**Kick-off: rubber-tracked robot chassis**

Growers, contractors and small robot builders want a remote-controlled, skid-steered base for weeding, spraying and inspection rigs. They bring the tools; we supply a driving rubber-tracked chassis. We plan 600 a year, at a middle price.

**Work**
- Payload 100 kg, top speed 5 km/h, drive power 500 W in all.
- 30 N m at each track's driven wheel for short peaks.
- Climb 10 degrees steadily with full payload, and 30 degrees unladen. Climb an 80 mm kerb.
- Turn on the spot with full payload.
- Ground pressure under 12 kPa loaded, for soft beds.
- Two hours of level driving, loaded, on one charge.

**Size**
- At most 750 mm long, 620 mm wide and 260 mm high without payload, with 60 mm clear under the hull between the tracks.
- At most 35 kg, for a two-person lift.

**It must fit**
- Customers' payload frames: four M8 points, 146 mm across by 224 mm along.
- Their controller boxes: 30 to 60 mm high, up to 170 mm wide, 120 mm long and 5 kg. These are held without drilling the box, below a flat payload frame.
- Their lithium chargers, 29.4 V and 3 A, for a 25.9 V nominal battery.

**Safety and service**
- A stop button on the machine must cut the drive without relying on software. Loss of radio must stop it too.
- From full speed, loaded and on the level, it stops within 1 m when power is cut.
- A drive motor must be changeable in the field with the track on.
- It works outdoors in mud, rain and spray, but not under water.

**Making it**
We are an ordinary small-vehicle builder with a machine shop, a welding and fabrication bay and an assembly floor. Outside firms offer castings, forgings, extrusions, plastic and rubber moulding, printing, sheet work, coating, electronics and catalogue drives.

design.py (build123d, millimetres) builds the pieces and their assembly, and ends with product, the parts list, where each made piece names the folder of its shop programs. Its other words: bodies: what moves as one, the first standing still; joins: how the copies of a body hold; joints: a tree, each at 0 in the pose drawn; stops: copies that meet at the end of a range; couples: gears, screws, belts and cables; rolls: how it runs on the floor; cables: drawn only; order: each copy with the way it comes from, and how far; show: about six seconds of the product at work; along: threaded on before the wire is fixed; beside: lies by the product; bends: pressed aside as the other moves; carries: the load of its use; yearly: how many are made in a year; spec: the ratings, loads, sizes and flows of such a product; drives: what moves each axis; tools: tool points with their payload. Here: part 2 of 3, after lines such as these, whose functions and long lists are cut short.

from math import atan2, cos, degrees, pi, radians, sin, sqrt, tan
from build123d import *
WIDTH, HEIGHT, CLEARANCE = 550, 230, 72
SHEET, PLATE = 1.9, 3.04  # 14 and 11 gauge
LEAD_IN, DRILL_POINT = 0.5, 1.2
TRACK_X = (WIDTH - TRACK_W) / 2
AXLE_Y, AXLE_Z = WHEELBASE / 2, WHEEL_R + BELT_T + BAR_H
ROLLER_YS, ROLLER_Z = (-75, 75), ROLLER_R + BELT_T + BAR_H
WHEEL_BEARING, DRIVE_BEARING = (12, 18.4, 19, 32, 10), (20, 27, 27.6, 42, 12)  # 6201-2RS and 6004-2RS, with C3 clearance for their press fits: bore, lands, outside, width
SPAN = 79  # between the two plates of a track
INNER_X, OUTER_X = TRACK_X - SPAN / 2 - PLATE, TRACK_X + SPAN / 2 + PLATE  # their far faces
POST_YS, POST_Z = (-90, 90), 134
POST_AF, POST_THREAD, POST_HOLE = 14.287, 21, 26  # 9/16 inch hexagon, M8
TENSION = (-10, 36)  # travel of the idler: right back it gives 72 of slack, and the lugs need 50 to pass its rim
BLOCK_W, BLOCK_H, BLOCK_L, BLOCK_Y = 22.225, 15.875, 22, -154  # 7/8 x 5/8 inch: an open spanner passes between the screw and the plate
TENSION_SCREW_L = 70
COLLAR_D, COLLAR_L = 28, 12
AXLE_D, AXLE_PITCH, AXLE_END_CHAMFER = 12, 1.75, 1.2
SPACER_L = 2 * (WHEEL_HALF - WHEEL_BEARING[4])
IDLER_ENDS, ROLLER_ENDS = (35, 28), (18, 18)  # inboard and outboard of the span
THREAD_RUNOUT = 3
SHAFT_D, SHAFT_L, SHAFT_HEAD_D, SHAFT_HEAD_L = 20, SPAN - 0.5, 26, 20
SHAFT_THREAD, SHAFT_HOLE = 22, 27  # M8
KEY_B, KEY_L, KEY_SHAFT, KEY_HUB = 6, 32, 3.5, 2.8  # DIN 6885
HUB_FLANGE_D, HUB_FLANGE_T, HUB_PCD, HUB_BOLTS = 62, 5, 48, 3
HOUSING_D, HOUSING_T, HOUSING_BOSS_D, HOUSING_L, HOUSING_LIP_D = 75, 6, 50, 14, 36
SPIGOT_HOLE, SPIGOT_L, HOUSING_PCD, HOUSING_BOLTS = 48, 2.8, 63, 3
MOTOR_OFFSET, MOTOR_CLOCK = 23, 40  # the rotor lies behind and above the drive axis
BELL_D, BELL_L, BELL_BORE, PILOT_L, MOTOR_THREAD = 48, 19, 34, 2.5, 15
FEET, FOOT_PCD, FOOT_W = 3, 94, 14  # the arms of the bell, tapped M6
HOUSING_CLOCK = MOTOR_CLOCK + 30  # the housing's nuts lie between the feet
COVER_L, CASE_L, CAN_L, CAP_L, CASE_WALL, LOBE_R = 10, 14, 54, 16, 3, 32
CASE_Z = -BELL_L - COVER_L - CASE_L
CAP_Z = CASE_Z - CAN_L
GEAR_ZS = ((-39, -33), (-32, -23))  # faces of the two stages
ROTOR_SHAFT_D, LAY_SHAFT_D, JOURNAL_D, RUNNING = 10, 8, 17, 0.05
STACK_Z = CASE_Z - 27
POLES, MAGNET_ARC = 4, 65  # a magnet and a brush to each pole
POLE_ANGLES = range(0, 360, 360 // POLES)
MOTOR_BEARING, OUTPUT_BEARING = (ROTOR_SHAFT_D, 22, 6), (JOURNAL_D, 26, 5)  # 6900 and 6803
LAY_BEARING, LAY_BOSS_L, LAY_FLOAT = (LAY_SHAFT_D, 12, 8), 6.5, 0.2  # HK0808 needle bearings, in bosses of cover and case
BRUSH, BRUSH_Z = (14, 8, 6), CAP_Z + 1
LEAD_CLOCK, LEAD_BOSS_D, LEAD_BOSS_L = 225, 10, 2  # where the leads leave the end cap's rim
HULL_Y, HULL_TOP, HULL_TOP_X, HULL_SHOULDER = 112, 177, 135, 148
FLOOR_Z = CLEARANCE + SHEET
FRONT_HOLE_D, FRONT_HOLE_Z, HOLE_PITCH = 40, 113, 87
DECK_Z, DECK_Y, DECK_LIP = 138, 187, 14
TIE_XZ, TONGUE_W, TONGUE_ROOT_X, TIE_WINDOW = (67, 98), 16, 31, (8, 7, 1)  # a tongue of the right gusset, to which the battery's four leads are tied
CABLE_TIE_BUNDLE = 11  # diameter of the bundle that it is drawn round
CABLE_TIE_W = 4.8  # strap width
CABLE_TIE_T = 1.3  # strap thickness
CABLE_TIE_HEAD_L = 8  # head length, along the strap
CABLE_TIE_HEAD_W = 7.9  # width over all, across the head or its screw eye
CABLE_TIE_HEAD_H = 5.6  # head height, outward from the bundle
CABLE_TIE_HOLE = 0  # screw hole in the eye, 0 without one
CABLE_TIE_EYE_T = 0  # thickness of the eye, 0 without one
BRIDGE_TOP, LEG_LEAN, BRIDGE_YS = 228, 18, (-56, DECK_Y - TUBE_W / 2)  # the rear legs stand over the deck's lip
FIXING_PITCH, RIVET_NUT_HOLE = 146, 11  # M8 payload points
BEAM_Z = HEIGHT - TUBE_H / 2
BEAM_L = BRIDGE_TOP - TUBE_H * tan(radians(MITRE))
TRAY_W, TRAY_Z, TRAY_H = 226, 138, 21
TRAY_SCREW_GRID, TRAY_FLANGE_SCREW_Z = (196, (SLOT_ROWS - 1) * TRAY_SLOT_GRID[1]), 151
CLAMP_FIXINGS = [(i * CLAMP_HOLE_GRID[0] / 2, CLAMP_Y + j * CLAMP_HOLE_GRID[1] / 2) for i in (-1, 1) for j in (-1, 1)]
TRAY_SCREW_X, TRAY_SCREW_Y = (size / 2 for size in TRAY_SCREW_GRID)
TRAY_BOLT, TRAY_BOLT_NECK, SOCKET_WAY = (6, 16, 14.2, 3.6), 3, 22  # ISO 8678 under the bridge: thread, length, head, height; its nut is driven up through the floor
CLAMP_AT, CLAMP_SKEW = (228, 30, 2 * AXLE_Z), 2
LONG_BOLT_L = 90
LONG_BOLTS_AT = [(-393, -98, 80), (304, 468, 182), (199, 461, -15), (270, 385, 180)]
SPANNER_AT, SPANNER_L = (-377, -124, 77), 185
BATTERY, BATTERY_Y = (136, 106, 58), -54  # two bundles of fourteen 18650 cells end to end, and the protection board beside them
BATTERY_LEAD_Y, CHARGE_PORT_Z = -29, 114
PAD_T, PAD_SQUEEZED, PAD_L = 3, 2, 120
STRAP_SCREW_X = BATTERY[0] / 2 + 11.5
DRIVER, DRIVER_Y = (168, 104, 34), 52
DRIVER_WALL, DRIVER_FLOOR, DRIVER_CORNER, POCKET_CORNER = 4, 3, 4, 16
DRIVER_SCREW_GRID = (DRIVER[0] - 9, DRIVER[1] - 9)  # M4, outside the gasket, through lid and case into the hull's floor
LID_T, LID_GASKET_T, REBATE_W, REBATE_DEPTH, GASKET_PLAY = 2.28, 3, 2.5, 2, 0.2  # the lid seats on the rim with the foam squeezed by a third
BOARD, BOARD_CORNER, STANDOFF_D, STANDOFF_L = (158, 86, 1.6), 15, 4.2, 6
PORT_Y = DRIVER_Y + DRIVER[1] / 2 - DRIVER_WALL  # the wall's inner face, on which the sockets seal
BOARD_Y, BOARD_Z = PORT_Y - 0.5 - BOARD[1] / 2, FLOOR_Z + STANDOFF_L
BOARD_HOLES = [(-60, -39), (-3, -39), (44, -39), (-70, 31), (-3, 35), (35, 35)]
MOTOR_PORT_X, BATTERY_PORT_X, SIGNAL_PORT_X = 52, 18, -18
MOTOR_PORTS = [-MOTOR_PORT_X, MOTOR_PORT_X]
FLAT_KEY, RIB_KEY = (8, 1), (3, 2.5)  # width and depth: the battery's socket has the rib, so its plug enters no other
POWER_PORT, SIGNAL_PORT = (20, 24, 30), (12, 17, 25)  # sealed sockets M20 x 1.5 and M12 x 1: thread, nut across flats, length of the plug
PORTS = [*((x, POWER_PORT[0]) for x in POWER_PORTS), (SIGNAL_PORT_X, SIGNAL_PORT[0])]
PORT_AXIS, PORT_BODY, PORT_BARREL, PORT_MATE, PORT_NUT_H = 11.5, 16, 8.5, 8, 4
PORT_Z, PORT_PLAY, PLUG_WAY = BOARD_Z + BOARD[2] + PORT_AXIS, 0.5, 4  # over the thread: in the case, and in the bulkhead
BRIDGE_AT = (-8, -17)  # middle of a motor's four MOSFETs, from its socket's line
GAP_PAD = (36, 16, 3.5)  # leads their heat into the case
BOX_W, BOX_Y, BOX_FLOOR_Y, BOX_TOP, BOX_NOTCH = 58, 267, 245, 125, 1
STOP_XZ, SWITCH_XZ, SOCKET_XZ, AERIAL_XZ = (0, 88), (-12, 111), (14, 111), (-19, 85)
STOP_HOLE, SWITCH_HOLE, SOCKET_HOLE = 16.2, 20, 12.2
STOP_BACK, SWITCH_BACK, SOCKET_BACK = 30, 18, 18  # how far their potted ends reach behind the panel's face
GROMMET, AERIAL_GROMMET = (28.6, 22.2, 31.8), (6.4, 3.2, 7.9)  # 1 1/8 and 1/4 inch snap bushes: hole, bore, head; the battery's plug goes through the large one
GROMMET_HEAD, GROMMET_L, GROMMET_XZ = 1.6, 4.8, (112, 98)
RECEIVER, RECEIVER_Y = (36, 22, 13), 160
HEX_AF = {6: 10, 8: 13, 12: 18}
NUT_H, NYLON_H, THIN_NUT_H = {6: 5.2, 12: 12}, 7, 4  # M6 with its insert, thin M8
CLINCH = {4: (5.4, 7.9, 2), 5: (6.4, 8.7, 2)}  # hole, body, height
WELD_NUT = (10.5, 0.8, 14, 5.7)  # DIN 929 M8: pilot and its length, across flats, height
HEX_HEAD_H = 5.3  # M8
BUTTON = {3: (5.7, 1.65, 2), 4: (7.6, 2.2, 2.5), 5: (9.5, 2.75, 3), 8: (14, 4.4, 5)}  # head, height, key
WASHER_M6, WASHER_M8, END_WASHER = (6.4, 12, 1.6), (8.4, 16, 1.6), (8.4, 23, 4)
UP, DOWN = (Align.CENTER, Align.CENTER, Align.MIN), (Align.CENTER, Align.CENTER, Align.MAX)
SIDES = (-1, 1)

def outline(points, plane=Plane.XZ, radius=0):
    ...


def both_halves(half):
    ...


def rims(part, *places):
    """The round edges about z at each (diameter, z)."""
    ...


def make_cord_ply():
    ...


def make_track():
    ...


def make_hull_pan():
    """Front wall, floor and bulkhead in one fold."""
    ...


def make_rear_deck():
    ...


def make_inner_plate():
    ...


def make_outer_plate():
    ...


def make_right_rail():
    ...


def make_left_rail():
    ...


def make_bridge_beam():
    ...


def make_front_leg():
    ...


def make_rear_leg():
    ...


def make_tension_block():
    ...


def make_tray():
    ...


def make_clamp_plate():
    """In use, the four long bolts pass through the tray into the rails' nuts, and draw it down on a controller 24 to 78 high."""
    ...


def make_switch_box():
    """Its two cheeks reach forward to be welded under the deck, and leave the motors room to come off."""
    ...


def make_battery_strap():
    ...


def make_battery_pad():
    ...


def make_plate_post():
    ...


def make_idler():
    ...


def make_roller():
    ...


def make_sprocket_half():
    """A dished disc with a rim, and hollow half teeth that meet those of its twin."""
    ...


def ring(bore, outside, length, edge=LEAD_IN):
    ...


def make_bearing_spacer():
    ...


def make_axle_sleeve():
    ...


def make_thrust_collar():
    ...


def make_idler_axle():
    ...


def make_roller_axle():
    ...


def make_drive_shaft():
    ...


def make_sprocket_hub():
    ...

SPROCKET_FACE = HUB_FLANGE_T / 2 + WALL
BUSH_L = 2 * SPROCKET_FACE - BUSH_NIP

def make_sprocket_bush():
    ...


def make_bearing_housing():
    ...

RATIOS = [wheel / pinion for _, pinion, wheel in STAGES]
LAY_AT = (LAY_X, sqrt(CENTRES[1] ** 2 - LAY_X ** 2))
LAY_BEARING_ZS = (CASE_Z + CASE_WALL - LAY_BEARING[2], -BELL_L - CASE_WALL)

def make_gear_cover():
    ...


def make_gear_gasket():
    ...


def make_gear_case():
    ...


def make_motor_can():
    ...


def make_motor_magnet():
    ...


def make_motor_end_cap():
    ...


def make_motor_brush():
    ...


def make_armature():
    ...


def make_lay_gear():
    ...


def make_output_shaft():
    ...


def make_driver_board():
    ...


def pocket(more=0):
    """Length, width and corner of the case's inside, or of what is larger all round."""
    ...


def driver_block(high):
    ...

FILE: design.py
def make_driver_case():
    """Enclosure and heat sink in one."""
    block = driver_block(DRIVER[2])
    with BuildPart() as case:
        add(block)
        for more, depth in ((0, DRIVER[2] - DRIVER_FLOOR), (REBATE_W, REBATE_DEPTH)):
            with BuildSketch(Plane.XY.offset(DRIVER[2])):
                RectangleRounded(*pocket(more))
            extrude(amount=-depth, mode=Mode.SUBTRACT)
        with Locations(*[(x, y + BOARD_Y - DRIVER_Y) for x, y in BOARD_HOLES]):
            Hole(STANDOFF_D / 2)
        with BuildSketch(Plane.XZ.offset(-DRIVER[1] / 2)):
            for x, d in PORTS:
                with Locations((x, PORT_Z - FLOOR_Z)):
                    Circle((d + PORT_PLAY) / 2)
        extrude(amount=DRIVER_WALL, mode=Mode.SUBTRACT)
    return case.part


def make_driver_lid():
    return driver_block(LID_T)


def make_lid_gasket():
    with BuildPart() as gasket:
        with BuildSketch():
            RectangleRounded(*pocket(REBATE_W - GASKET_PLAY))
        extrude(amount=LID_GASKET_T)
    return gasket.part


def rounded_case(size, radius):
    with BuildPart() as case:
        Box(*size, align=UP)
        fillet(case.edges(), radius)
    return case.part


def make_battery():
    case, port = rounded_case(BATTERY, 4), across(1, BATTERY[0] / 2, BATTERY_LEAD_Y - BATTERY_Y, CHARGE_PORT_Z - FLOOR_Z)
    with BuildPart() as battery:
        add(case)
        with Locations(port):
            Cylinder(SIGNAL_PORT[0] / 2, PORT_BARREL, align=UP)
        extrude(port * keyed(SIGNAL_PORT[0], PORT_BARREL), amount=-PORT_MATE, mode=Mode.SUBTRACT)
    return battery.part


def make_gap_pad():
    return rounded_case(GAP_PAD, 0.5)


def make_receiver():
    return rounded_case(RECEIVER, 1.5)


def keyed(d, z, key=FLAT_KEY, grip=0):
    """The mouth of a socket with the thread d: its key lets the plug in one way round only."""
    r = d / 2 - 2 + grip
    with BuildSketch(Plane.XY.offset(z)) as mouth:
        Circle(r)
        with Locations((0, r)):
            Rectangle(key[0], 2 * key[1], mode=Mode.SUBTRACT)
    return mouth.sketch


def socket(d, key=FLAT_KEY):
    """Right-angle board socket: the flange seals on z = 0, the board lies toward +y."""
    with BuildPart() as piece:
        with Locations((0, PORT_AXIS, -1)):
            Box(d, PORT_AXIS + d / 2, PORT_BODY - 1, align=(Align.CENTER, Align.MAX, Align.MAX))
        Cylinder(d / 2 + 1.4, 2.5, align=DOWN)
        Cylinder(d / 2, PORT_BARREL, align=UP)
        chamfer(rims(piece, (d, PORT_BARREL)), LEAD_IN)
        extrude(keyed(d, PORT_BARREL, key), amount=-PORT_MATE, mode=Mode.SUBTRACT)
    return piece.part


def plug(d, length, key=FLAT_KEY):
    with BuildPart() as piece:
        Cylinder((d + 1) / 2, length, align=UP)
        fillet(piece.edges().group_by(Axis.Z)[-1], 2)
        extrude(keyed(d, 0, key, 0.02), amount=0.3 - PORT_MATE)
    return piece.part


def make_stop_body():
    """Bezel and barrel of the 16 mm stop button."""
    with BuildPart() as body:
        Cylinder(10, 5, align=UP)
        fillet(body.edges().group_by(Axis.Z)[-1], 1.2)
        Cylinder(8, 9.5, align=DOWN)
        with Locations((0, 0, 5)):
            Hole(6.7, 5)
    return body.part


def make_stop_contacts():
    with BuildPart() as contacts:
        with Locations((0, 0, -9.5)):
            Box(17.6, 17.8, STOP_BACK - 9.5, align=DOWN)
        fillet(contacts.edges().filter_by(Axis.Z), 2)
    return contacts.part


def make_stop_head():
    with BuildPart() as head:
        with Locations((0, 0, 13)):
            Cylinder(15, 14, align=UP)
        fillet(head.edges().group_by(Axis.Z)[-1], 7)
        fillet(head.edges().group_by(Axis.Z)[0], 1.5)
        with Locations((0, 0, 4)):
            Cylinder(6.6, 10, align=UP)
    return head.part


def make_switch_body():
    r = SWITCH_HOLE / 2
    with BuildPart() as body:
        Cylinder(11.5, 2, align=UP)
        fillet(body.edges().group_by(Axis.Z)[-1], 1)
        Cylinder(r - 0.15, SWITCH_BACK, align=DOWN)
        extrude(outline(both_halves([(r - 0.2, -13), (r + 0.7, -SHEET - 0.6), (r - 0.3, -SHEET)])), amount=2.5, both=True)  # sprung wings
        Sphere(8.5, mode=Mode.SUBTRACT)
    return body.part


def make_switch_rocker():
    with BuildPart() as rocker:
        Sphere(8.4)
        extrude(outline([(-10, -4), (10, -4), (10, 5.5), (0, 1.8), (-10, 1.8)], Plane.YZ), amount=10, both=True, mode=Mode.INTERSECT)
    return rocker.part


def make_charge_socket():
    """Two pins; its flange lies behind the panel."""
    with BuildPart() as shell:
        Cylinder(6, 9.5, align=UP)
        Cylinder(7.5, 2, align=DOWN)
        Cylinder(6, SOCKET_BACK - SHEET, align=DOWN)
        with Locations((0, 0, 9.5)):
            Hole(4.8, 8.5)
        with GridLocations(5.4, 0, 2, 1):
            Cylinder(0.5, 7.5, align=UP)
    return shell.part


def make_charge_cap():
    with BuildPart() as cap:
        Cylinder(7.5, 8, align=UP)
        fillet(cap.edges().group_by(Axis.Z)[-1], 1)
        Cylinder(6, 6.5, align=UP, mode=Mode.SUBTRACT)
    return cap.part


def make_grommet(hole, bore, head):
    """Nylon snap bush."""
    r = hole / 2
    with BuildPart() as grommet:
        Cylinder(head / 2, GROMMET_HEAD, align=UP)
        Cylinder(r - 0.1, GROMMET_L, align=DOWN)
        extrude(outline(both_halves([(r - 0.5, -GROMMET_L), (r + 0.5, -SHEET - 0.4), (r - 0.4, -SHEET)])), amount=hole / 10, both=True)  # sprung fingers
        Hole(bore / 2)
        fillet(rims(grommet, (head, GROMMET_HEAD), (bore, GROMMET_HEAD), (bore, -GROMMET_L)), 0.6)
    return grommet.part


def make_cable_tie_tie():
    r = CABLE_TIE_BUNDLE / 2
    with BuildPart() as tie:
        with Locations((-r - CABLE_TIE_T / 2, 0, -r - CABLE_TIE_HEAD_H / 2)):
            Box(CABLE_TIE_HEAD_L, CABLE_TIE_HEAD_W, CABLE_TIE_HEAD_H)
            fillet(tie.edges().filter_by(Axis.Z), CABLE_TIE_HEAD_L / 5)
            fillet(tie.faces().sort_by(Axis.Z)[0].edges(), CABLE_TIE_T / 3)
            Box(CABLE_TIE_T * 2, CABLE_TIE_W + 0.6, CABLE_TIE_HEAD_H, mode=Mode.SUBTRACT)  # the slot for the tail
            Box(CABLE_TIE_T, CABLE_TIE_W, CABLE_TIE_HEAD_H)  # the tail, cut flush
        with BuildSketch(Plane.XZ):  # the strap leaves the head sideways and comes back down into it
            Circle(r + CABLE_TIE_T)
            with Locations((-(r + CABLE_TIE_T) / 2, -(r + CABLE_TIE_T) / 2)):
                Rectangle(r + CABLE_TIE_T, r + CABLE_TIE_T)
            Circle(r, mode=Mode.SUBTRACT)
            with Locations((-r / 2, -r / 2)):
                Rectangle(r, r, mode=Mode.SUBTRACT)
        extrude(amount=CABLE_TIE_W / 2, both=True)
        if CABLE_TIE_HOLE:  # the screw eye below the head, its back flush with the head's side, so that the tail runs along the wall
            with BuildSketch(Plane((-r - CABLE_TIE_T / 2 - CABLE_TIE_HEAD_L / 2, 0, -r - CABLE_TIE_HEAD_H - CABLE_TIE_HOLE), (0, 1, 0), (1, 0, 0))):
                Circle(CABLE_TIE_HOLE)
                with Locations((0, CABLE_TIE_HOLE / 2 + 0.5)):
                    Rectangle(1.4 * CABLE_TIE_HOLE, CABLE_TIE_HOLE + 1)
                Circle(CABLE_TIE_HOLE / 2, mode=Mode.SUBTRACT)
            extrude(amount=CABLE_TIE_EYE_T)
    return tie.part


# ---------------------------------------------------------------- standard parts

def hexagon(af, high):
    with BuildPart() as piece:
        with BuildSketch():
            RegularPolygon(af / 2, 6, major_radius=False)
        extrude(amount=high)
        revolve(outline([(0, 0), (af, 0), (af, high - 0.3 * af), (af / 2, high), (0, high)] if high > 0.3 * af else [(0, 0), (af, 0), (af, high), (0, high)]), Axis.Z, mode=Mode.INTERSECT)
    return piece.part


def make_nut(d, af, high, flange=0, insert=0):
    body = hexagon(af, high)
    with BuildPart() as nut:
        add(body)
        if flange:
            revolve(outline([(0, 0), (flange / 2, 0), (flange / 2, 1.8), (af / 2, 3.6), (0, 3.6)]), Axis.Z)
        if insert:
            with Locations((0, 0, high)):
                Cone(0.47 * af, 0.4 * af, insert - high, align=UP)
        Hole(d / 2)
    return nut.part


def shank(d, length):
    return outline([(0, 0), (0, -length), (0.42 * d, -length), (d / 2, 0.08 * d - length), (d / 2, 0)])


def make_hex_bolt(length):
    head = hexagon(HEX_AF[8], HEX_HEAD_H)
    with BuildPart() as bolt:
        add(head)
        revolve(shank(8, length), Axis.Z)
    return bolt.part


def socket_screw(d, length, head, high, key, crown):
    with BuildPart() as screw:
        Cylinder(head / 2, high, align=UP)
        fillet(screw.edges().group_by(Axis.Z)[-1], crown)
        revolve(shank(d, length), Axis.Z)
        with BuildSketch(Plane.XY.offset(high)):
            RegularPolygon(key / 2, 6, major_radius=False)
        extrude(amount=-0.55 * high, mode=Mode.SUBTRACT)
    return screw.part


def make_cap_screw(length):
    return socket_screw(6, length, 10, 6, 5, 0.6)


def make_button_screw(d, length):
    return socket_screw(d, length, *BUTTON[d], 0.85 * BUTTON[d][1])


def make_tray_bolt():
    d, length, head, high = TRAY_BOLT
    with BuildPart() as bolt:
        Cylinder(head / 2, high, align=UP)
        fillet(bolt.edges().group_by(Axis.Z)[-1], 0.85 * high)
        Box(d, d, TRAY_BOLT_NECK, align=DOWN)
        revolve(shank(d, length), Axis.Z)
    return bolt.part


def make_clinch_nut(d):
    hole, body, high = CLINCH[d]
    with BuildPart() as nut:
        Cylinder(body / 2, high, align=UP)
        Cylinder(hole / 2, 0.9, align=DOWN)
        Hole(d / 2)
    return nut.part


def make_weld_nut():
    pilot, length, *size = WELD_NUT
    body = hexagon(*size)
    with BuildPart() as nut:
        add(body)
        Cylinder(pilot / 2 - 0.1, length, align=DOWN)
        Hole(8 / 2)
    return nut.part


def make_rivet_nut():
    with BuildPart() as nut:
        Cylinder(8, 1.5, align=UP)
        fillet(nut.edges().group_by(Axis.Z)[-1], 0.7)
        Cylinder(RIVET_NUT_HOLE / 2, 16.5, align=DOWN)
        chamfer(nut.edges().group_by(Axis.Z)[0], 0.4)
        Hole(8 / 2)
        with Locations((0, 0, 1.5)):
            Hole(9 / 2, 10)  # the neck that folds
    return nut.part


def make_key():
    with BuildPart() as key:
        with BuildSketch():
            SlotOverall(KEY_L, KEY_B)
        extrude(amount=KEY_B)
        chamfer(key.edges().group_by(Axis.Z)[0] + key.edges().group_by(Axis.Z)[-1], 0.3)
    return key.part


def make_spanner():
    """Ring spanner, 13 and 18, for the post and end screws and the axle nuts."""
    with BuildPart() as spanner:
        with BuildSketch(Plane.XY.offset(2)):
            RectangleRounded(SPANNER_L, 12, 4)
        extrude(amount=4)
        for side, af in zip(SIDES, (HEX_AF[12], HEX_AF[8])):
            with Locations((side * SPANNER_L / 2, 0, 0)):
                Cylinder(0.85 * af, 8, align=UP)
            with BuildSketch():
                with Locations((side * SPANNER_L / 2, 0)), PolarLocations(0, 2, 0, 60):
                    RegularPolygon(af / 2, 6, major_radius=False)
            extrude(amount=8, mode=Mode.SUBTRACT)
    return spanner.part


# ---------------------------------------------------------------- places

def across(side, x, y, z, way=1, clock=0):
    """On an axis across the chassis: z points outboard (way 1) or inboard, x up and then clocked toward the rear."""
    return Plane((side * x, y, z), (0, sin(radians(clock)), cos(radians(clock))), (side * way, 0, 0)).location


def lengthwise(x, y, z, way=1):
    return Plane((x, y, z), (1, 0, 0), (0, way, 0)).location


def drive(side, x, way=1, clock=0):
    return across(side, x, AXLE_Y, AXLE_Z, way, clock)


def motor(side):
    return drive(side, INNER_X, clock=MOTOR_CLOCK)


def rotor(side, z=0):
    return motor(side) * Pos(MOTOR_OFFSET, 0, z)


def end_cap(side):
    """Turned so that the leads leave low down."""
    at = rotor(side, CAP_Z).position
    return across(side, abs(at.X), at.Y, at.Z, clock=LEAD_CLOCK)


def bolts(place, pcd, count, z, start=0, flip=False):
    return [place * Rot(0, 0, start + 360 * k / count) * Pos(pcd / 2, 0, z) * Rot(180 * flip, 0, 0) for k in range(count)]


def leg(side, y):
    a = radians(LEG_LEAN)
    return Plane((side * BEAM_L / 2, y, BEAM_Z), (side * sin(a), 0, -cos(a)), (side * cos(a), 0, sin(a))).location


def on_board(x, y):
    return Pos(x, BOARD_Y + y, BOARD_Z + BOARD[2])


def port(x, out=0):
    return lengthwise(x, PORT_Y + out, PORT_Z)


def on_panel(at, out=0):
    return lengthwise(at[0], BOX_Y + out, at[1])


def under(x, y, z):
    return Pos(x, y, z) * Rot(180, 0, 0)


def on_floor(x, y, heading):
    sink = degrees(atan2((BUTTON[8][0] - 8) / 2, LONG_BOLT_L))
    return Pos(x, y, BUTTON[8][0] / 2) * Rot(0, 0, heading) * Rot(0, sink - 90, 0)


IN_FACE, OUT_FACE = INNER_X + PLATE, OUTER_X - PLATE  # the plates' faces toward the wheels
WHEELS = [(-AXLE_Y, AXLE_Z), *((y, ROLLER_Z) for y in ROLLER_YS)]  # idler and rollers of one side
TENSIONERS = [(side, x) for side in SIDES for x in (INNER_X - BLOCK_W / 2, OUTER_X + BLOCK_W / 2)]
RAIL_NUTS = [*((side * TRAY_SCREW_X, TRAY_SCREW_Y) for side in SIDES), *CLAMP_FIXINGS]
DRIVER_SCREWS = [(i * DRIVER_SCREW_GRID[0] / 2, DRIVER_Y + j * DRIVER_SCREW_GRID[1] / 2) for i in SIDES for j in SIDES]
LID_Z = FLOOR_Z + DRIVER[2]
SCREW_HEAD_Y = COLLAR_D / 2 + HEX_HEAD_H - AXLE_Y  # the head pushes the collar
STOP_AT, SWITCH_AT, SOCKET_AT = on_panel(STOP_XZ), on_panel(SWITCH_XZ), on_panel(SOCKET_XZ, -SHEET)
CHARGE_PORT = across(1, BATTERY[0] / 2 + PORT_BARREL, BATTERY_LEAD_Y, CHARGE_PORT_Z)

if __name__ == "__main__":
    track, inner_plate, outer_plate, beam, front_leg, rear_leg = make_track(), make_inner_plate(), make_outer_plate(), make_bridge_beam(), make_front_leg(), make_rear_leg()
    block, plate_post, idler, roller, sprocket_half = make_tension_block(), make_plate_post(), make_idler(), make_roller(), make_sprocket_half()
    spacer, sleeve, collar, idler_axle, roller_axle = make_bearing_spacer(), make_axle_sleeve(), make_thrust_collar(), make_idler_axle(), make_roller_axle()
    shaft, hub, housing, key, bush = make_drive_shaft(), make_sprocket_hub(), make_bearing_housing(), make_key(), make_sprocket_bush()
    cover, case, can, magnet, cap, brush = make_gear_cover(), make_gear_case(), make_motor_can(), make_motor_magnet(), make_motor_end_cap(), make_motor_brush()
    armature, lay_gear, output, motor_bearing = make_armature(), make_lay_gear(), make_output_shaft(), ring(*MOTOR_BEARING, 0)
    wheel_inner, wheel_outer, drive_inner, drive_outer = (ring(*b[k:k + 2], b[4]) for b in (WHEEL_BEARING, DRIVE_BEARING) for k in (0, 2))
    axle_nut, jam_nut = make_nut(12, HEX_AF[12], NUT_H[12], flange=26), make_nut(8, HEX_AF[8], THIN_NUT_H)
    nut_m6, tray_nut, tray_bolt = make_nut(6, HEX_AF[6], NUT_H[6], insert=NYLON_H), make_nut(6, HEX_AF[6], 6, flange=14.2), make_tray_bolt()
    bolt_20, tension_screw, long_bolt = make_hex_bolt(20), make_hex_bolt(TENSION_SCREW_L), make_button_screw(8, LONG_BOLT_L)
    cap_16, cap_20, cap_25 = (make_cap_screw(length) for length in (16, 20, 25))
    button_m3, button_m4, button_m5, button_m8 = (make_button_screw(*size) for size in ((3, 6), (4, 40), (5, 8), (8, 16)))
    washer_m6, washer_m8, end_washer = (ring(*size, 0) for size in (WASHER_M6, WASHER_M8, END_WASHER))
    standoff, rivet_nut, weld_nut, clinch_m4, clinch_m5 = ring(3, STANDOFF_D, STANDOFF_L, 0), make_rivet_nut(), make_weld_nut(), *map(make_clinch_nut, CLINCH)
    cord_ply, gasket, output_bearing, lay_bearing = make_cord_ply(), make_gear_gasket(), ring(*OUTPUT_BEARING, 0), ring(*LAY_BEARING, 0)
    gap_pad, power_socket, power_nut, power_plug = make_gap_pad(), socket(POWER_PORT[0]), make_nut(*POWER_PORT[:2], PORT_NUT_H), plug(*POWER_PORT[::2])
    assembly = Compound(children=[
        Location() * make_hull_pan(),  # Hull pan-1
        Location() * make_rear_deck(),  # Rear deck-1
        *[Plane.YZ.offset(s * (INNER_X + PLATE / 2) - PLATE / 2).location * inner_plate for s in SIDES],  # Inner plate
        *[Plane.YZ.offset(s * (OUTER_X - PLATE / 2) - PLATE / 2).location * outer_plate for s in SIDES],  # Outer plate
        *[Pos(-BEAM_L / 2, y, BEAM_Z) * beam for y in BRIDGE_YS],  # Bridge beam
        *[leg(s, BRIDGE_YS[0]) * front_leg for s in SIDES],  # Front leg
        *[leg(s, BRIDGE_YS[1]) * rear_leg for s in SIDES],  # Rear leg
        *[Pos(s * FIXING_PITCH / 2, y, HEIGHT) * rivet_nut for y in BRIDGE_YS for s in SIDES],  # Rivet nut
        *[Pos(s * TRACK_X, 0, AXLE_Z) * track for s in SIDES],  # Track
        *[Pos(s * TRACK_X, 0, AXLE_Z) * cord_ply for s in SIDES],  # Cord ply

        Pos(0, 0, TRAY_Z) * make_tray(),  # Tray-1
        Location() * make_left_rail(),  # Left rail-1
        Location() * make_right_rail(),  # Right rail-1
        *[under(x, y, TRAY_Z - SHEET) * weld_nut for x, y in RAIL_NUTS],  # Rail nut
        *[Pos(s * TRAY_SCREW_X, TRAY_SCREW_Y, TRAY_Z + SHEET) * button_m8 for s in SIDES],  # Tray screw
        *[Pos(s * TRAY_SCREW_X, -TRAY_SCREW_Y, TRAY_Z + SHEET) * tray_bolt for s in SIDES],  # Tray bolt
        *[under(s * TRAY_SCREW_X, -TRAY_SCREW_Y, TRAY_Z - SHEET) * tray_nut for s in SIDES],  # Tray nut
        *[lengthwise(k * HOLE_PITCH, HULL_Y, TRAY_FLANGE_SCREW_Z) * clinch_m5 for k in (-1, 0, 1)],  # Clinch nut
        *[lengthwise(k * HOLE_PITCH, HULL_Y - 2 * SHEET, TRAY_FLANGE_SCREW_Z, -1) * button_m5 for k in (-1, 0, 1)],  # Flange screw

        *[motor(s) * cover for s in SIDES],  # Gear cover
        *[motor(s) * gasket for s in SIDES],  # Gear gasket
        *[motor(s) * Pos(0, 0, GEAR_ZS[1][1] + RUNNING) * output_bearing for s in SIDES],  # Output bearing
        *[motor(s) * case for s in SIDES],  # Gear case
        *[rotor(s, CAP_Z) * can for s in SIDES],  # Motor can
        *[end_cap(s) * cap for s in SIDES],  # Motor end cap
        *[rotor(s, STACK_Z) * Rot(0, 0, a) * magnet for s in SIDES for a in POLE_ANGLES],  # Motor magnet
        *[end_cap(s) * Pos(0, 0, BRUSH_Z - CAP_Z) * Rot(0, 0, a) * brush for s in SIDES for a in POLE_ANGLES],  # Motor brush
        *[rotor(s, z) * motor_bearing for s in SIDES for z in (CASE_Z - MOTOR_BEARING[2], CAP_Z - CAP_L + CASE_WALL)],  # Motor bearing
        *[rotor(s) * armature for s in SIDES],  # Armature
        *[motor(s) * Pos(*LAY_AT, z) * lay_bearing for s in SIDES for z in LAY_BEARING_ZS],  # Lay bearing
        *[motor(s) * Pos(*LAY_AT) * lay_gear for s in SIDES],  # Lay gear
        *[drive(s, INNER_X) * output for s in SIDES],  # Output shaft
        *[at * cap_16 for s in SIDES for at in bolts(motor(s), FOOT_PCD, FEET, PLATE, 180)],  # Motor screw

        *[drive(s, x, way, HOUSING_CLOCK) * housing for s in SIDES for x, way in ((IN_FACE, 1), (OUT_FACE, -1))],  # Bearing housing
        *[drive(s, x, way) * drive_outer for s in SIDES for x, way in ((IN_FACE, 1), (OUT_FACE, -1))],  # Drive bearing outer ring
        *[drive(s, x, way) * drive_inner for s in SIDES for x, way in ((IN_FACE, 1), (OUT_FACE, -1))],  # Drive bearing inner ring
        *[at * cap_20 for s in SIDES for x, way in ((IN_FACE, 1), (OUT_FACE, -1)) for at in bolts(drive(s, x, way, HOUSING_CLOCK), HOUSING_PCD, HOUSING_BOLTS, HOUSING_T)],  # Housing screw
        *[at * nut_m6 for s in SIDES for x, way in ((IN_FACE, 1), (OUT_FACE, -1)) for at in bolts(drive(s, x, way, HOUSING_CLOCK), HOUSING_PCD, HOUSING_BOLTS, -PLATE, 0, True)],  # Housing nut
        *[drive(s, IN_FACE) * shaft for s in SIDES],  # Drive shaft
        *[Plane((s * TRACK_X, AXLE_Y, AXLE_Z + SHAFT_D / 2 - KEY_SHAFT)).location * key for s in SIDES],  # Key
        *[drive(s, TRACK_X) * hub for s in SIDES],  # Sprocket hub
        *[drive(s, TRACK_X, way) * sprocket_half for s in SIDES for way in SIDES],  # Sprocket half
        *[at * bush for s in SIDES for at in bolts(drive(s, TRACK_X), HUB_PCD, HUB_BOLTS, -BUSH_L / 2)],  # Sprocket bush
        *[at * washer_m6 for s in SIDES for z, flip in ((SPROCKET_FACE, False), (-SPROCKET_FACE, True)) for at in bolts(drive(s, TRACK_X), HUB_PCD, HUB_BOLTS, z, 0, flip)],  # Sprocket washer
        *[at * cap_25 for s in SIDES for at in bolts(drive(s, TRACK_X), HUB_PCD, HUB_BOLTS, SPROCKET_FACE + WASHER_M6[2])],  # Sprocket screw
        *[at * nut_m6 for s in SIDES for at in bolts(drive(s, TRACK_X), HUB_PCD, HUB_BOLTS, -SPROCKET_FACE - WASHER_M6[2], 0, True)],  # Sprocket nut
        *[drive(s, OUT_FACE) * end_washer for s in SIDES],  # End washer
        *[drive(s, OUT_FACE + END_WASHER[2]) * bolt_20 for s in SIDES],  # End screw

        *[across(s, TRACK_X, *WHEELS[0]) * idler for s in SIDES],  # Idler
        *[across(s, TRACK_X, *at) * roller for s in SIDES for at in WHEELS[1:]],  # Roller
        *[across(s, IN_FACE, *WHEELS[0]) * idler_axle for s in SIDES],  # Idler axle
        *[across(s, IN_FACE, *at) * roller_axle for s in SIDES for at in WHEELS[1:]],  # Roller axle
        *[across(s, TRACK_X + way * SPACER_L / 2, *at, way) * wheel_outer for s in SIDES for at in WHEELS for way in SIDES],  # Wheel bearing outer ring
        *[across(s, TRACK_X + way * SPACER_L / 2, *at, way) * wheel_inner for s in SIDES for at in WHEELS for way in SIDES],  # Wheel bearing inner ring
        *[across(s, TRACK_X - SPACER_L / 2, *at) * spacer for s in SIDES for at in WHEELS],  # Bearing spacer
        *[across(s, OUT_FACE, *at, -1) * sleeve for s in SIDES for at in WHEELS],  # Axle sleeve
        *[across(s, x, *WHEELS[0], way) * collar for s in SIDES for x, way in ((INNER_X, -1), (OUTER_X, 1))],  # Thrust collar
        *[across(s, x + way * COLLAR_L * (at == WHEELS[0]), *at, way) * axle_nut for s in SIDES for at in WHEELS for x, way in ((INNER_X, -1), (OUTER_X, 1))],  # Axle nut
        *[lengthwise(s * x, BLOCK_Y, AXLE_Z) * block for s, x in TENSIONERS],  # Tension block
        *[lengthwise(s * x, SCREW_HEAD_Y, AXLE_Z, -1) * Rot(0, 0, 30) * tension_screw for s, x in TENSIONERS],  # Tension screw
        *[lengthwise(s * x, BLOCK_Y - BLOCK_L / 2, AXLE_Z, -1) * Rot(0, 0, 30) * jam_nut for s, x in TENSIONERS],  # Jam nut
        *[across(s, IN_FACE, y, POST_Z) * plate_post for s in SIDES for y in POST_YS],  # Plate post
        *[across(s, x, y, POST_Z, way) * washer_m8 for s in SIDES for x, way in ((INNER_X, -1), (OUTER_X, 1)) for y in POST_YS],  # Post washer
        *[across(s, x + way * WASHER_M8[2], y, POST_Z, way) * bolt_20 for s in SIDES for x, way in ((INNER_X, -1), (OUTER_X, 1)) for y in POST_YS],  # Post screw

        Pos(0, BATTERY_Y, FLOOR_Z) * make_battery(),  # Battery-1
        Pos(0, BATTERY_Y, FLOOR_Z + BATTERY[2] + PAD_SQUEEZED - PAD_T) * make_battery_pad(),  # Battery pad-1
        Pos(0, BATTERY_Y, FLOOR_Z) * make_battery_strap(),  # Battery strap-1
        *[Pos(s * STRAP_SCREW_X, BATTERY_Y, FLOOR_Z + SHEET) * clinch_m5 for s in SIDES],  # Strap nut
        *[under(s * STRAP_SCREW_X, BATTERY_Y, CLEARANCE) * button_m5 for s in SIDES],  # Strap screw
        CHARGE_PORT * plug(*SIGNAL_PORT[::2]),  # Charge plug-1
        lengthwise(GROMMET_XZ[0], HULL_Y, GROMMET_XZ[1]) * make_grommet(*GROMMET),  # Grommet-1
        Pos(TIE_XZ[0], DECK_Y - CABLE_TIE_BUNDLE / 2, TIE_XZ[1]) * Rot(0, 0, -90) * make_cable_tie_tie(),  # Cable tie-1

        Pos(0, DRIVER_Y, FLOOR_Z) * make_driver_case(),  # Driver case-1
        *[Pos(x, BOARD_Y + y, FLOOR_Z) * standoff for x, y in BOARD_HOLES],  # Standoff
        *[Pos(s * MOTOR_PORT_X + BRIDGE_AT[0], BOARD_Y + BRIDGE_AT[1], FLOOR_Z + DRIVER_FLOOR) * gap_pad for s in SIDES],  # Gap pad
        Pos(0, BOARD_Y, BOARD_Z) * make_driver_board(),  # Driver board-1
        *[on_board(*at) * button_m3 for at in BOARD_HOLES],  # Board screw
        *[port(x) * power_socket for x in MOTOR_PORTS],  # Power socket
        *[port(x, DRIVER_WALL) * power_nut for x in MOTOR_PORTS],  # Power socket nut
        *[port(x, PORT_BARREL) * power_plug for x in MOTOR_PORTS],  # Power plug
        port(BATTERY_PORT_X) * socket(POWER_PORT[0], RIB_KEY),  # Supply socket-1
        port(BATTERY_PORT_X, DRIVER_WALL) * power_nut,  # Supply socket nut-1
        port(BATTERY_PORT_X, PORT_BARREL) * plug(*POWER_PORT[::2], RIB_KEY),  # Supply plug-1
        port(SIGNAL_PORT_X) * socket(SIGNAL_PORT[0]),  # Signal socket-1
        port(SIGNAL_PORT_X, DRIVER_WALL) * make_nut(*SIGNAL_PORT[:2], PORT_NUT_H),  # Signal socket nut-1
        port(SIGNAL_PORT_X, PORT_BARREL) * plug(*SIGNAL_PORT[::2]),  # Signal plug-1
        Pos(0, DRIVER_Y, LID_Z - LID_GASKET_T) * make_lid_gasket(),  # Lid gasket-1
        Pos(0, DRIVER_Y, LID_Z) * make_driver_lid(),  # Driver lid-1
        *[Pos(x, y, LID_Z + LID_T) * button_m4 for x, y in DRIVER_SCREWS],  # Driver screw
        *[under(x, y, CLEARANCE) * clinch_m4 for x, y in DRIVER_SCREWS],  # Driver nut

        Location() * make_switch_box(),  # Switch box-1
        under(0, RECEIVER_Y, DECK_Z - SHEET) * make_receiver(),  # Receiver-1
        on_panel(AERIAL_XZ) * make_grommet(*AERIAL_GROMMET),  # Aerial grommet-1
        STOP_AT * make_stop_body(),  # Stop button body-1
        STOP_AT * make_stop_head(),  # Stop button head-1
        STOP_AT * make_stop_contacts(),  # Stop button contacts-1
        STOP_AT * Pos(0, 0, -SHEET - 4) * ring(16, 20, 4, 0),  # Stop button nut-1
        SWITCH_AT * make_switch_body(),  # Main switch body-1
        SWITCH_AT * make_switch_rocker(),  # Main switch rocker-1
        SOCKET_AT * make_charge_socket(),  # Charge socket-1
        SOCKET_AT * Pos(0, 0, SHEET) * make_nut(12, 14, 2),  # Charge socket nut-1
        SOCKET_AT * Pos(0, 0, SHEET + 2) * make_charge_cap(),  # Charge cap-1

        Pos(*CLAMP_AT) * Rot(0, 0, CLAMP_SKEW) * make_clamp_plate(),  # Clamp plate-1
        *[on_floor(*at) * long_bolt for at in LONG_BOLTS_AT],  # Long bolt
        Pos(*SPANNER_AT[:2]) * Rot(0, 0, SPANNER_AT[2]) * make_spanner(),  # Spanner-1
    ])


# ---------------------------------------------------------------- product

def copies(name, *numbers):
    return [f"{name}-{n}" for n in numbers]


def of_side(k, name, count=1, *which):
    """Copies of the left (k = 0) or right side, where each side has count: all of them, or those numbered."""
    return copies(name, *(k * count + n for n in which or range(1, count + 1)))


def made(name, material, finish, *threads):
    return {name: {"folder": name.lower().replace(" ", "_"), "material": material, "finish": finish, **({"threads": list(threads)} if threads else {})}}


def bought(name, what, finish=None, grams=None, *threads, **more):
    given = {"finish": finish, "grams": grams, "threads": list(threads), **more}
    return {name: {"bought": what, **{word: value for word, value in given.items() if value}}}


def thread(male, d, pitch, z0, z1, x=0, y=0):
    return {"male": male, "d": d, "pitch": pitch, "from": [x, y, z0], "to": [x, y, z1]}


def axle_threads(inboard, outboard):
    return thread(True, AXLE_D, AXLE_PITCH, -inboard, -THREAD_RUNOUT), thread(True, AXLE_D, AXLE_PITCH, SPAN + outboard, SPAN - THREAD_RUNOUT)


def put(what, way=None, travel=100, **more):
    step = {"put": [what] if isinstance(what, str) else what, **more}
    return {**step, "from": list(way), "travel": travel} if way else step


def group(name, *steps):
    return {"group": name, "steps": list(steps)}


STEEL, ALUMINIUM, SHEET_ALUMINIUM, NYLON = "structural steel S355", "aluminium 6061-T6", "aluminium 5052-H32", "PA6-GF30"
PAINT, ZINC, BLACK = "black paint", "zinc steel", "blackened steel"  # black steel is zinc plated and black passivated
GEARMOTOR = "brushed DC motor 24 V 250 W 3000 rpm with spur gearbox 19.5:1, three M6 feet and two leads"
DRIVE_BEARINGS, WHEEL_BEARINGS = "ball bearing 6004-2RS, 20 x 42 x 12, clearance C3, greased, two rubber lip seals", "ball bearing 6201-2RS, 12 x 32 x 10, clearance C3, greased, two rubber lip seals"
STOP_BUTTON = "latching stop button for a 16 mm hole, mushroom head 30, one NC contact, 30 V 3 A, IP67 with potted lead"
ROCKER, CHARGE_SOCKET = "snap-in rocker switch for a 20 mm hole, on-off, 30 V 6 A, IP67 with potted lead", "charge socket M12, 2 pins, 125 V 5 A, IP67 with potted lead and screw cap"
POWER_SOCKET = "right-angle board socket M20 with sealing ring and nut, 2 poles, keyed, 45 A, 60 A peak, IP67"
SUPPLY_SOCKET = "right-angle board socket M20 with sealing ring and nut, 2 poles, pin contacts, keyed by a rib, 45 A, 60 A peak, IP67"
SIGNAL_SOCKET = "right-angle board socket M12 with sealing ring and nut, 8 pins, keyed, 30 V 2 A, IP67"
MOTOR_PARTS = {"Gear cover": 1, "Gear gasket": 1, "Output bearing": 1, "Gear case": 1, "Motor can": 1, "Motor end cap": 1, "Motor magnet": POLES, "Motor brush": POLES, "Motor bearing": 2, "Armature": 1, "Lay bearing": 2, "Lay gear": 1, "Output shaft": 1}
ADJUSTER_TURNS = [travel / 1.25 * 360 for travel in TENSION]
PLUGS = [("Power", 1), ("Power", 2), ("Supply", 1), ("Signal", 1)]
RAILS = {"Left rail-1": copies("Rail nut", 1, 3, 4), "Right rail-1": copies("Rail nut", 2, 5, 6)}
ABOVE, BELOW, FRONT, REAR = (0, 0, 1), (0, 0, -1), (0, -1, 0), (0, 1, 0)

pieces = {
    **made("Track", "rubber NR", "black rubber"),
    **made("Hull pan", STEEL, PAINT), **made("Rear deck", STEEL, PAINT), **made("Inner plate", STEEL, PAINT), **made("Outer plate", STEEL, PAINT),
    **made("Bridge beam", STEEL, PAINT), **made("Front leg", STEEL, PAINT), **made("Rear leg", STEEL, PAINT),
    **made("Tension block", STEEL, PAINT, thread(False, 8, 1.25, BLOCK_L / 2, -BLOCK_L / 2)),
    **made("Tray", STEEL, PAINT), **made("Clamp plate", STEEL, PAINT), **made("Switch box", STEEL, PAINT), **made("Battery strap", STEEL, PAINT),
    **made("Left rail", STEEL, PAINT), **made("Right rail", STEEL, PAINT), **made("Battery pad", "foam", "black foam"),
    **made("Driver case", ALUMINIUM, "black anodised aluminium"), **made("Driver lid", SHEET_ALUMINIUM, PAINT), **made("Lid gasket", "foam", "black foam"),
    **made("Plate post", ALUMINIUM, "black anodised aluminium", *(thread(False, 8, 1.25, end, end + way * POST_THREAD) for end, way in ((-SPIGOT_L, 1), (SPAN + SPIGOT_L, -1)))),
    **made("Sprocket half", NYLON, "black plastic"), **made("Idler", NYLON, "black plastic"), **made("Roller", NYLON, "black plastic"),
    **made("Drive shaft", "steel C45", ZINC, thread(False, 8, 1.25, SHAFT_L, SHAFT_L - SHAFT_THREAD)), **made("Sprocket hub", "steel C45", ZINC),
    **made("Bearing housing", "free-cutting steel 11SMnPb30", ZINC), **made("Sprocket bush", "free-cutting steel 11SMnPb30", ZINC),
    **made("Idler axle", "steel C45", BLACK, *axle_threads(*IDLER_ENDS)), **made("Roller axle", "steel C45", BLACK, *axle_threads(*ROLLER_ENDS)),
    **made("Bearing spacer", "free-cutting steel 11SMnPb30", ZINC), **made("Axle sleeve", "free-cutting steel 11SMnPb30", ZINC), **made("Thrust collar", "free-cutting steel 11SMnPb30", BLACK),
    **made("Driver board", "FR4", "black plastic"),
    **bought("Gear cover", GEARMOTOR, "aluminium", 260, *(thread(False, 6, 1, 0, -MOTOR_THREAD, *list(at.position)[:2]) for at in bolts(Location(), FOOT_PCD, FEET, 0, 180)), material="aluminium A380"),
    **bought("Gear case", GEARMOTOR, "aluminium", 100, material="aluminium A380"), **bought("Motor end cap", GEARMOTOR, "aluminium", 120, material="aluminium A380"),
    **bought("Motor can", GEARMOTOR, PAINT, 380, material="steel"), **bought("Motor magnet", GEARMOTOR, "dark grey paint", 65, material="ferrite"),
    **bought("Motor brush", GEARMOTOR, "dark grey paint", 3, material="carbon"), **bought("Motor bearing", GEARMOTOR, "bright steel", 12, material="steel"),
    **bought("Armature", GEARMOTOR, "copper", 980, material="steel and copper"), **bought("Lay gear", GEARMOTOR, "bright steel", 55, material="steel"), **bought("Output shaft", GEARMOTOR, "bright steel", 170, material="steel"),
    **bought("Gear gasket", GEARMOTOR, "black rubber", 1, material="rubber NBR"), **bought("Output bearing", GEARMOTOR, "bright steel", 8, material="steel"), **bought("Lay bearing", GEARMOTOR, "bright steel", 2.7, material="steel"),
    **bought("Cord ply", "endless ply of rubbered aramid cords with spacer pads, 122 x 1.2 x 1440", "black fabric", 250, material="fabric", flexible=True),
    **bought("Drive bearing outer ring", DRIVE_BEARINGS, "bright steel", 47, material="bearing steel"), **bought("Drive bearing inner ring", DRIVE_BEARINGS, "bright steel", 22, material="bearing steel"),
    **bought("Wheel bearing outer ring", WHEEL_BEARINGS, "bright steel", 26, material="bearing steel"), **bought("Wheel bearing inner ring", WHEEL_BEARINGS, "bright steel", 11, material="bearing steel"),
    **bought("Key", "parallel key DIN6885 A 6 x 6 x 32, steel C45", "bright steel", 8.7, material="steel C45"),
    **bought("Axle nut", "serrated flange nut M12, class 8, black zinc plated, DIN 6923", BLACK, 22.3, thread(False, 12, 1.75, 0, NUT_H[12]), material="steel, class 8"),
    **bought("End washer", "thick washer DIN 6340 M8, 23 x 4, hardened and tempered, zinc plated", ZINC, 11.3, material="zinc steel, 350 HV"),
    **bought("Rivet nut", "blind rivet nut M8, flat head, sheet 0.5-3, steel", BLACK, 6.7, thread(False, 8, 1.25, -8.5, -16.5), material="zinc steel"),
    **bought("Housing screw", "ISO4762 M6x20"), **bought("Housing nut", "ISO7040 M6"), **bought("Motor screw", "ISO4762 M6x16"), **bought("End screw", "ISO4017 M8x20"),
    **bought("Sprocket screw", "ISO4762 M6x25"), **bought("Sprocket washer", "ISO7089 M6"), **bought("Sprocket nut", "ISO7040 M6"),
    **bought("Tension screw", "ISO4017 M8x70", BLACK), **bought("Jam nut", "ISO4035 M8", BLACK), **bought("Post screw", "ISO4017 M8x20", BLACK), **bought("Post washer", "ISO7089 M8"),
    **bought("Tray screw", "ISO7380 M8x16", BLACK), **bought("Flange screw", "ISO7380 M5x8", BLACK), **bought("Clinch nut", "CLINCH M5"),
    **bought("Rail nut", "hexagon weld nut M8, DIN 929, steel", "steel", 5.5, thread(False, 8, 1.25, -WELD_NUT[1], WELD_NUT[3]), material="mild steel"),
    **bought("Tray bolt", "carriage bolt M6 x 16, short square neck, ISO 8678, class 8.8, black zinc plated", BLACK, 6, thread(True, 6, 1, -TRAY_BOLT[1], -TRAY_BOLT_NECK), material="zinc steel"),
    **bought("Tray nut", "serrated flange nut M6, class 8, zinc plated, DIN 6923", ZINC, 3.8, thread(False, 6, 1, 0, 6), material="steel, class 8"),
    **bought("Strap screw", "ISO7380 M5x8", BLACK), **bought("Strap nut", "CLINCH M5"), **bought("Driver screw", "ISO7380 M4x40"), **bought("Driver nut", "CLINCH M4"),
    **bought("Standoff", "STANDOFF M3x6"), **bought("Board screw", "ISO7380 M3x6"),
    **bought("Long bolt", "ISO7380 M8x90", BLACK), **bought("Spanner", "ring spanner 13 x 18", "chrome", 100, material="steel"),
    **bought("Battery", "sealed lithium-ion battery pack 7S4P 25.9 V 14 Ah, IP67, with 60 A protection board, precharge, thermistor, and an M12 socket for its on-off switch and its charger (5 A fuse and diode)", "black plastic", 1450),
    **bought("Charge plug", "latching cable plug M12, 4 pins, keyed, two leads, 4 A, IP67", "black plastic", 8, material="pa6"),
    **bought("Gap pad", "soft silicone thermal gap pad 36 x 16 x 3.5, 3 W/mK", "grey rubber", 6, material="silicone", flexible=True),
    **bought("Receiver", "potted radio receiver 2.4 GHz, 4 channels, 5 V, with failsafe, IP67", "black plastic", 8),
    **bought("Power socket", POWER_SOCKET, "black plastic", 16, thread(True, 20, 1.5, 0, PORT_BARREL), material="pa6"), **bought("Power socket nut", POWER_SOCKET, "black plastic", 1, thread(False, 20, 1.5, 0, PORT_NUT_H), material="pa6"),
    **bought("Supply socket", SUPPLY_SOCKET, "black plastic", 16, thread(True, 20, 1.5, 0, PORT_BARREL), material="pa6"), **bought("Supply socket nut", SUPPLY_SOCKET, "black plastic", 1, thread(False, 20, 1.5, 0, PORT_NUT_H), material="pa6"),
    **bought("Supply plug", "latching cable plug, 2 poles, shrouded contacts, keyed by a groove, 45 A, 60 A peak, IP67", "black plastic", 18, material="pa6"),
    **bought("Signal socket", SIGNAL_SOCKET, "black plastic", 7, thread(True, 12, 1, 0, PORT_BARREL), material="pa6"), **bought("Signal socket nut", SIGNAL_SOCKET, "black plastic", 0.6, thread(False, 12, 1, 0, PORT_NUT_H), material="pa6"),
    **bought("Power plug", "latching cable plug, 2 poles, keyed, 45 A, 60 A peak, IP67", "black plastic", 18, material="pa6"), **bought("Signal plug", "latching cable plug M12, 8 pins, keyed, two leads, 2 A, IP67", "black plastic", 8, material="pa6"),
    **bought("Grommet", "snap-in grommet, short nylon bush for a 28.6 mm hole, bore 22.2, 2 mm panel", "black plastic", 1.7, material="pa6"),
    **bought("Cable tie", "cable tie 4.8 x 200, nylon, 220 N", "black plastic", 1.45, material="pa66"),
    **bought("Aerial grommet", "snap-in grommet, short nylon bush for a 6.4 mm hole, bore 3.2, 2 mm panel", "black plastic", 0.2, material="pa6"),
    **bought("Stop button body", STOP_BUTTON, "black plastic", 5, thread(True, 16, 1, -9.5, -0.5), material="pa6"), **bought("Stop button head", STOP_BUTTON, "red plastic", 6, material="pa6"),
    **bought("Stop button nut", STOP_BUTTON, "grey plastic", 1.5, thread(False, 16, 1, 0, 4), material="pa6"), **bought("Stop button contacts", STOP_BUTTON, "grey plastic", 5, material="pa6"),
    **bought("Main switch body", ROCKER, "black plastic", 4.1, material="pa6"), **bought("Main switch rocker", ROCKER, "black plastic", 1.6, material="pc"),
    **bought("Charge socket", CHARGE_SOCKET, "nickel", 6, thread(True, 12, 1, 0, 9.5), material="zinc alloy"), **bought("Charge socket nut", CHARGE_SOCKET, "nickel", 1, thread(False, 12, 1, 0, 2), material="brass"),
    **bought("Charge cap", CHARGE_SOCKET, "black plastic", 0.8, thread(False, 12, 1, 0, 6.5), material="pa6"),
}

bodies, joints, couples, stops, drives, welding, fitting = {"frame": []}, [], [], [], [], [], []
joins = [
    ["Receiver-1", "Rear deck-1", "glue"], ["Battery pad-1", "Battery strap-1", "glue"], ["Lid gasket-1", "Driver lid-1", "glue"], *([pad, "Driver case-1", "glue"] for pad in copies("Gap pad", 1, 2)),  # adhesive tape
    *([copy, "Hull pan-1", "weld"] for copy in ("Rear deck-1", "Switch box-1", *RAILS)), ["Switch box-1", "Rear deck-1", "weld"],  # MIG, like all seams
    *([f"{legs}-{n}", on, "weld"] for legs, ons in (("Front leg", ("Bridge beam-1", "Hull pan-1")), ("Rear leg", ("Bridge beam-2", "Rear deck-1"))) for n in (1, 2) for on in ons),
    *([f"Rivet nut-{n}", f"Bridge beam-{(n + 1) // 2}", "crimp"] for n in range(1, 5)),
    *([f"{name}-{n + 1}", sheet, "press"] for name, count, sheet in (("Clinch nut", 3, "Hull pan-1"), ("Driver nut", 4, "Hull pan-1"), ("Strap nut", 2, "Battery strap-1"), ("Standoff", len(BOARD_HOLES), "Driver case-1")) for n in range(count)),
    *([nut, rail, "weld"] for rail, nuts in RAILS.items() for nut in nuts),  # projection welds
    ["Cable tie-1", "Rear deck-1", "tie"], ["Grommet-1", "Hull pan-1", "snap"], *([copy, "Switch box-1", "snap"] for copy in ("Aerial grommet-1", "Main switch body-1")),
    *([f"{kind} socket-{n}", "Driver board-1", "solder"] for kind, n in PLUGS),
    *([f"{kind} plug-{n}", f"{kind} socket-{n}", "press"] for kind, n in PLUGS), ["Charge plug-1", "Battery-1", "press"],  # plugs hold by their seals and a latch, and come out by hand
    *([f"{screw}-{n + 1}", f"{nut}-{n + 1}", "glue"] for screw, nut, count in (
        ("Tray screw", "Rail nut", 2), ("Flange screw", "Clinch nut", 3), ("Strap screw", "Strap nut", 2), ("Driver screw", "Driver nut", 4), ("Board screw", "Standoff", len(BOARD_HOLES)))
      for n in range(count)),  # medium thread lock, which a key undoes; it also seals the standoffs
]


def hinge(name, at, on="frame", axis=(1, 0, 0), **more):
    return {"name": name, "type": "hinge", "on": on, "moves": name, "at": list(at), "axis": list(axis), **more}


for k, (s, hand) in enumerate(zip(SIDES, ("left", "right"))):
    def own(name, count=1, *which):
        return of_side(k, name, count, *which)

    def one(name, count=1, which=1):
        return own(name, count, which)[0]

    def bearing(kind, count, n):
        return own(f"{kind} bearing outer ring", count, n) + own(f"{kind} bearing inner ring", count, n)

    out, inboard = (s, 0, 0), (-s, 0, 0)
    wheels = [(f"{hand} idler", one("Idler"), one("Idler axle")), (f"{hand} front roller", one("Roller", 2, 1), one("Roller axle", 2, 1)), (f"{hand} rear roller", one("Roller", 2, 2), one("Roller axle", 2, 2))]
    adjusters = dict(zip((f"{hand} inner adjuster", f"{hand} outer adjuster"), own("Tension screw", 2)))
    bodies |= {
        f"{hand} drive": [*own("Output shaft"), *own("Drive shaft"), *own("Key"), *own("Sprocket hub"), *own("Sprocket half", 2), *own("Sprocket washer", 6), *own("Sprocket screw", 3), *own("Sprocket nut", 3),
                          *own("Sprocket bush", 3), *own("Drive bearing inner ring", 2), *own("End washer"), *own("End screw")],
        f"{hand} lay gear": own("Lay gear"), f"{hand} rotor": own("Armature"),
        f"{hand} tension": [*own("Idler axle"), *own("Wheel bearing inner ring", 6, 1, 2), *own("Bearing spacer", 3, 1), *own("Axle sleeve", 3, 1), *own("Thrust collar", 2), *own("Axle nut", 6, 1, 2)],
        **{name: [screw] for name, screw in adjusters.items()},
        **{name: [wheel, *own("Wheel bearing outer ring", 6, 2 * n + 1, 2 * n + 2)] for n, (name, wheel, _) in enumerate(wheels)},
    }
    joints += [
        hinge(f"{hand} drive", (s * TRACK_X, AXLE_Y, AXLE_Z)), hinge(f"{hand} lay gear", (motor(s) * Pos(*LAY_AT, GEAR_ZS[0][1])).position), hinge(f"{hand} rotor", rotor(s, STACK_Z).position),
        {"name": f"{hand} tension", "type": "slide", "on": "frame", "moves": f"{hand} tension", "at": [s * TRACK_X, -AXLE_Y, AXLE_Z], "axis": REAR, "range": TENSION,
         "after": dict.fromkeys(adjusters, ADJUSTER_TURNS[1]), "holds_by": [one("Thrust collar", 2), one("Inner plate")]},
        *({"name": name, "type": "screw", "on": "frame", "moves": name, "at": [s * x, BLOCK_Y, AXLE_Z], "axis": REAR, "pitch": 1.25, "range": ADJUSTER_TURNS,
           "after": {f"{hand} tension": TENSION[0]}, "holds_by": [adjusters[name], nut]} for name, nut, (_, x) in zip(adjusters, own("Jam nut", 2), TENSIONERS)),
        *(hinge(name, (s * TRACK_X, *at), "frame" if n else f"{hand} tension") for n, ((name, _, _), at) in enumerate(zip(wheels, WHEELS))),
    ]
    stops += [{"joint": f"{hand} tension", "at": end, "between": [one("Idler axle"), one("Inner plate")]} for end in TENSION]
    couples += [
        {"follows": f"{hand} lay gear", "drive": f"{hand} drive", "ratio": -RATIOS[1], "between": [one("Lay gear"), one("Output shaft")], "unit": True},
        {"follows": f"{hand} rotor", "drive": f"{hand} lay gear", "ratio": -RATIOS[0], "between": [one("Armature"), one("Lay gear")], "unit": True},
        # the teeth push the track's lugs, and the track rolls the other wheels by friction
        *({"follows": name, "drive": f"{hand} drive", "between": [wheel, one("Sprocket half", 2, 1 + n % 2)], "belt": one("Track")} for n, (name, wheel, _) in enumerate(wheels)),
    ]
    # 0.8 N m x 19.5 x 0.9 at 14 A, 30 N m at the driver's limit of 30 A; 154 rpm is 5 km/h
    drives += [{"joint": f"{hand} drive", "by": [one("Motor magnet", POLES), one("Armature")], "rated": 14, "peak": 30, "speed": 924, "brake": False}]
    joins += [
        [one("Track"), one("Cord ply"), "overmould"],
        [one("Inner plate"), "Hull pan-1", "weld"], [one("Inner plate"), "Rear deck-1", "weld"], [one("Tension block", 2, 1), one("Inner plate"), "weld"], [one("Tension block", 2, 2), one("Outer plate"), "weld"],
        *([a, b, "press"] for a, b in zip(own("Drive bearing outer ring", 2), own("Bearing housing", 2))),
        [one("Drive bearing inner ring", 2), one("Drive shaft"), "press"],
        [one("End screw"), one("Drive shaft"), "glue"], *([a, one("Gear cover"), "glue"] for a in own("Motor screw", FEET)),  # thread lock
        *([a, b, "glue"] for a, b in zip(own("Post screw", 4), 2 * own("Plate post", 2))),  # thread lock
        *([a, wheels[n // 2][1], "press"] for n, a in enumerate(own("Wheel bearing outer ring", 6))),
    ]
    welding += [
        group(f"{hand} inner plate", put(own("Inner plate")), put(one("Tension block", 2, 1), inboard, 30)), put(f"@{hand} inner plate", out, 60),
        group(f"{hand} outer weldment", put(own("Outer plate")), put(one("Tension block", 2, 2), out, 30)),
    ]
    fitting += [
        group(f"{hand} inner bearing", put(one("Bearing housing", 2, 1)), put(bearing("Drive", 2, 1), inboard, 30), put(own("Drive shaft"), inboard, 100)),
        put(f"@{hand} inner bearing", out, 120), put(own("Housing screw", 6, 1, 2, 3), out, 100), put(own("Housing nut", 6, 1, 2, 3), inboard, 30), put(own("Key"), ABOVE, 90),
        group(f"{hand} sprocket", put(own("Sprocket hub")), put(one("Sprocket half", 2, 1), inboard, 60), put(one("Sprocket half", 2, 2), out, 60), put(own("Sprocket bush", 3), out, 50),
              put(own("Sprocket washer", 6, 1, 2, 3), out, 40), put(own("Sprocket screw", 3), out, 60), put(own("Sprocket washer", 6, 4, 5, 6), inboard, 40), put(own("Sprocket nut", 3), inboard, 40)),
        put(f"@{hand} sprocket", out, 100),
        *(group(name, put(adjusters[name]), put(nut, REAR, 60)) for name, nut in zip(adjusters, own("Jam nut", 2))), put(f"@{hand} inner adjuster", FRONT, 150),
        put([axle_copy for _, _, axle_copy in wheels], out, 150), put(own("Axle nut", 6, 3, 5), inboard, 30),
        put(one("Thrust collar", 2, 1), inboard, 40), put(one("Axle nut", 6, 1), inboard, 30),
        *(step for n, (name, wheel, _) in enumerate(wheels) for step in (
            group(name, put(wheel), put(bearing("Wheel", 6, 2 * n + 1), inboard, 30), put(one("Bearing spacer", 3, n + 1), out, 70), put(bearing("Wheel", 6, 2 * n + 2), out, 30)), put(f"@{name}", out, 120))),
        put(own("Axle sleeve", 3), out, 50), put(own("Plate post", 2), out, 100), put(own("Post washer", 4, 1, 2), inboard, 20), put(own("Post screw", 4, 1, 2), inboard, 30),
        group(f"{hand} outer plate", put(f"@{hand} outer weldment"), put(f"@{hand} outer adjuster", FRONT, 150), put(one("Bearing housing", 2, 2), inboard, 30), put(bearing("Drive", 2, 2), out, 30),
              put(own("Housing screw", 6, 4, 5, 6), inboard, 40), put(own("Housing nut", 6, 4, 5, 6), out, 30)),
        put(f"@{hand} outer plate", out, 60), put(own("Post washer", 4, 3, 4) + own("End washer"), out, 30), put(own("Post screw", 4, 3, 4) + own("End screw") + own("Axle nut", 6, 4, 6), out, 40),
        put(one("Thrust collar", 2, 2), out, 40), put(one("Axle nut", 6, 2), out, 30),
        group(f"{hand} track", put(own("Cord ply")), put(own("Track"), in_place="poured")),  # pressed and cured round its cords
        put(f"@{hand} track", in_place="wound"),  # endless: with the idler right back, its lugs are laid in the sprocket and the loop is pushed over the idler
        put([copy for name, count in MOTOR_PARTS.items() for copy in own(name, count)], path=[[-s * 21, 0, 0], [0, 160, 0]]), put(own("Motor screw", FEET), out, 110),
    ]

ON_THE_FLOOR = copies("Long bolt", 1, 2, 3, 4) + ["Spanner-1"]
bodies |= {"stop button": ["Stop button head-1"], "main switch": ["Main switch rocker-1"], "clamp plate": ["Clamp plate-1"], "bolts and spanner": ON_THE_FLOOR}
joints += [
    {"name": "stop button", "type": "slide", "on": "frame", "moves": "stop button", "at": list(STOP_AT.position), "axis": FRONT, "range": [0, 4], "holds_by": ["Stop button head-1", "Stop button body-1"]},
    hinge("main switch", SWITCH_AT.position, range=[-20, 0], holds_by=["Main switch rocker-1", "Main switch body-1"]),
    {"name": "clamp plate", "type": "slide", "on": "frame", "moves": "clamp plate", "at": CLAMP_AT, "axis": ABOVE, "range": [0, 150], "loose": True},
    {"name": "bolts and spanner", "type": "slide", "on": "frame", "moves": "bolts and spanner", "at": [*SPANNER_AT[:2], 0], "axis": ABOVE, "range": [0, 150], "loose": True},
]
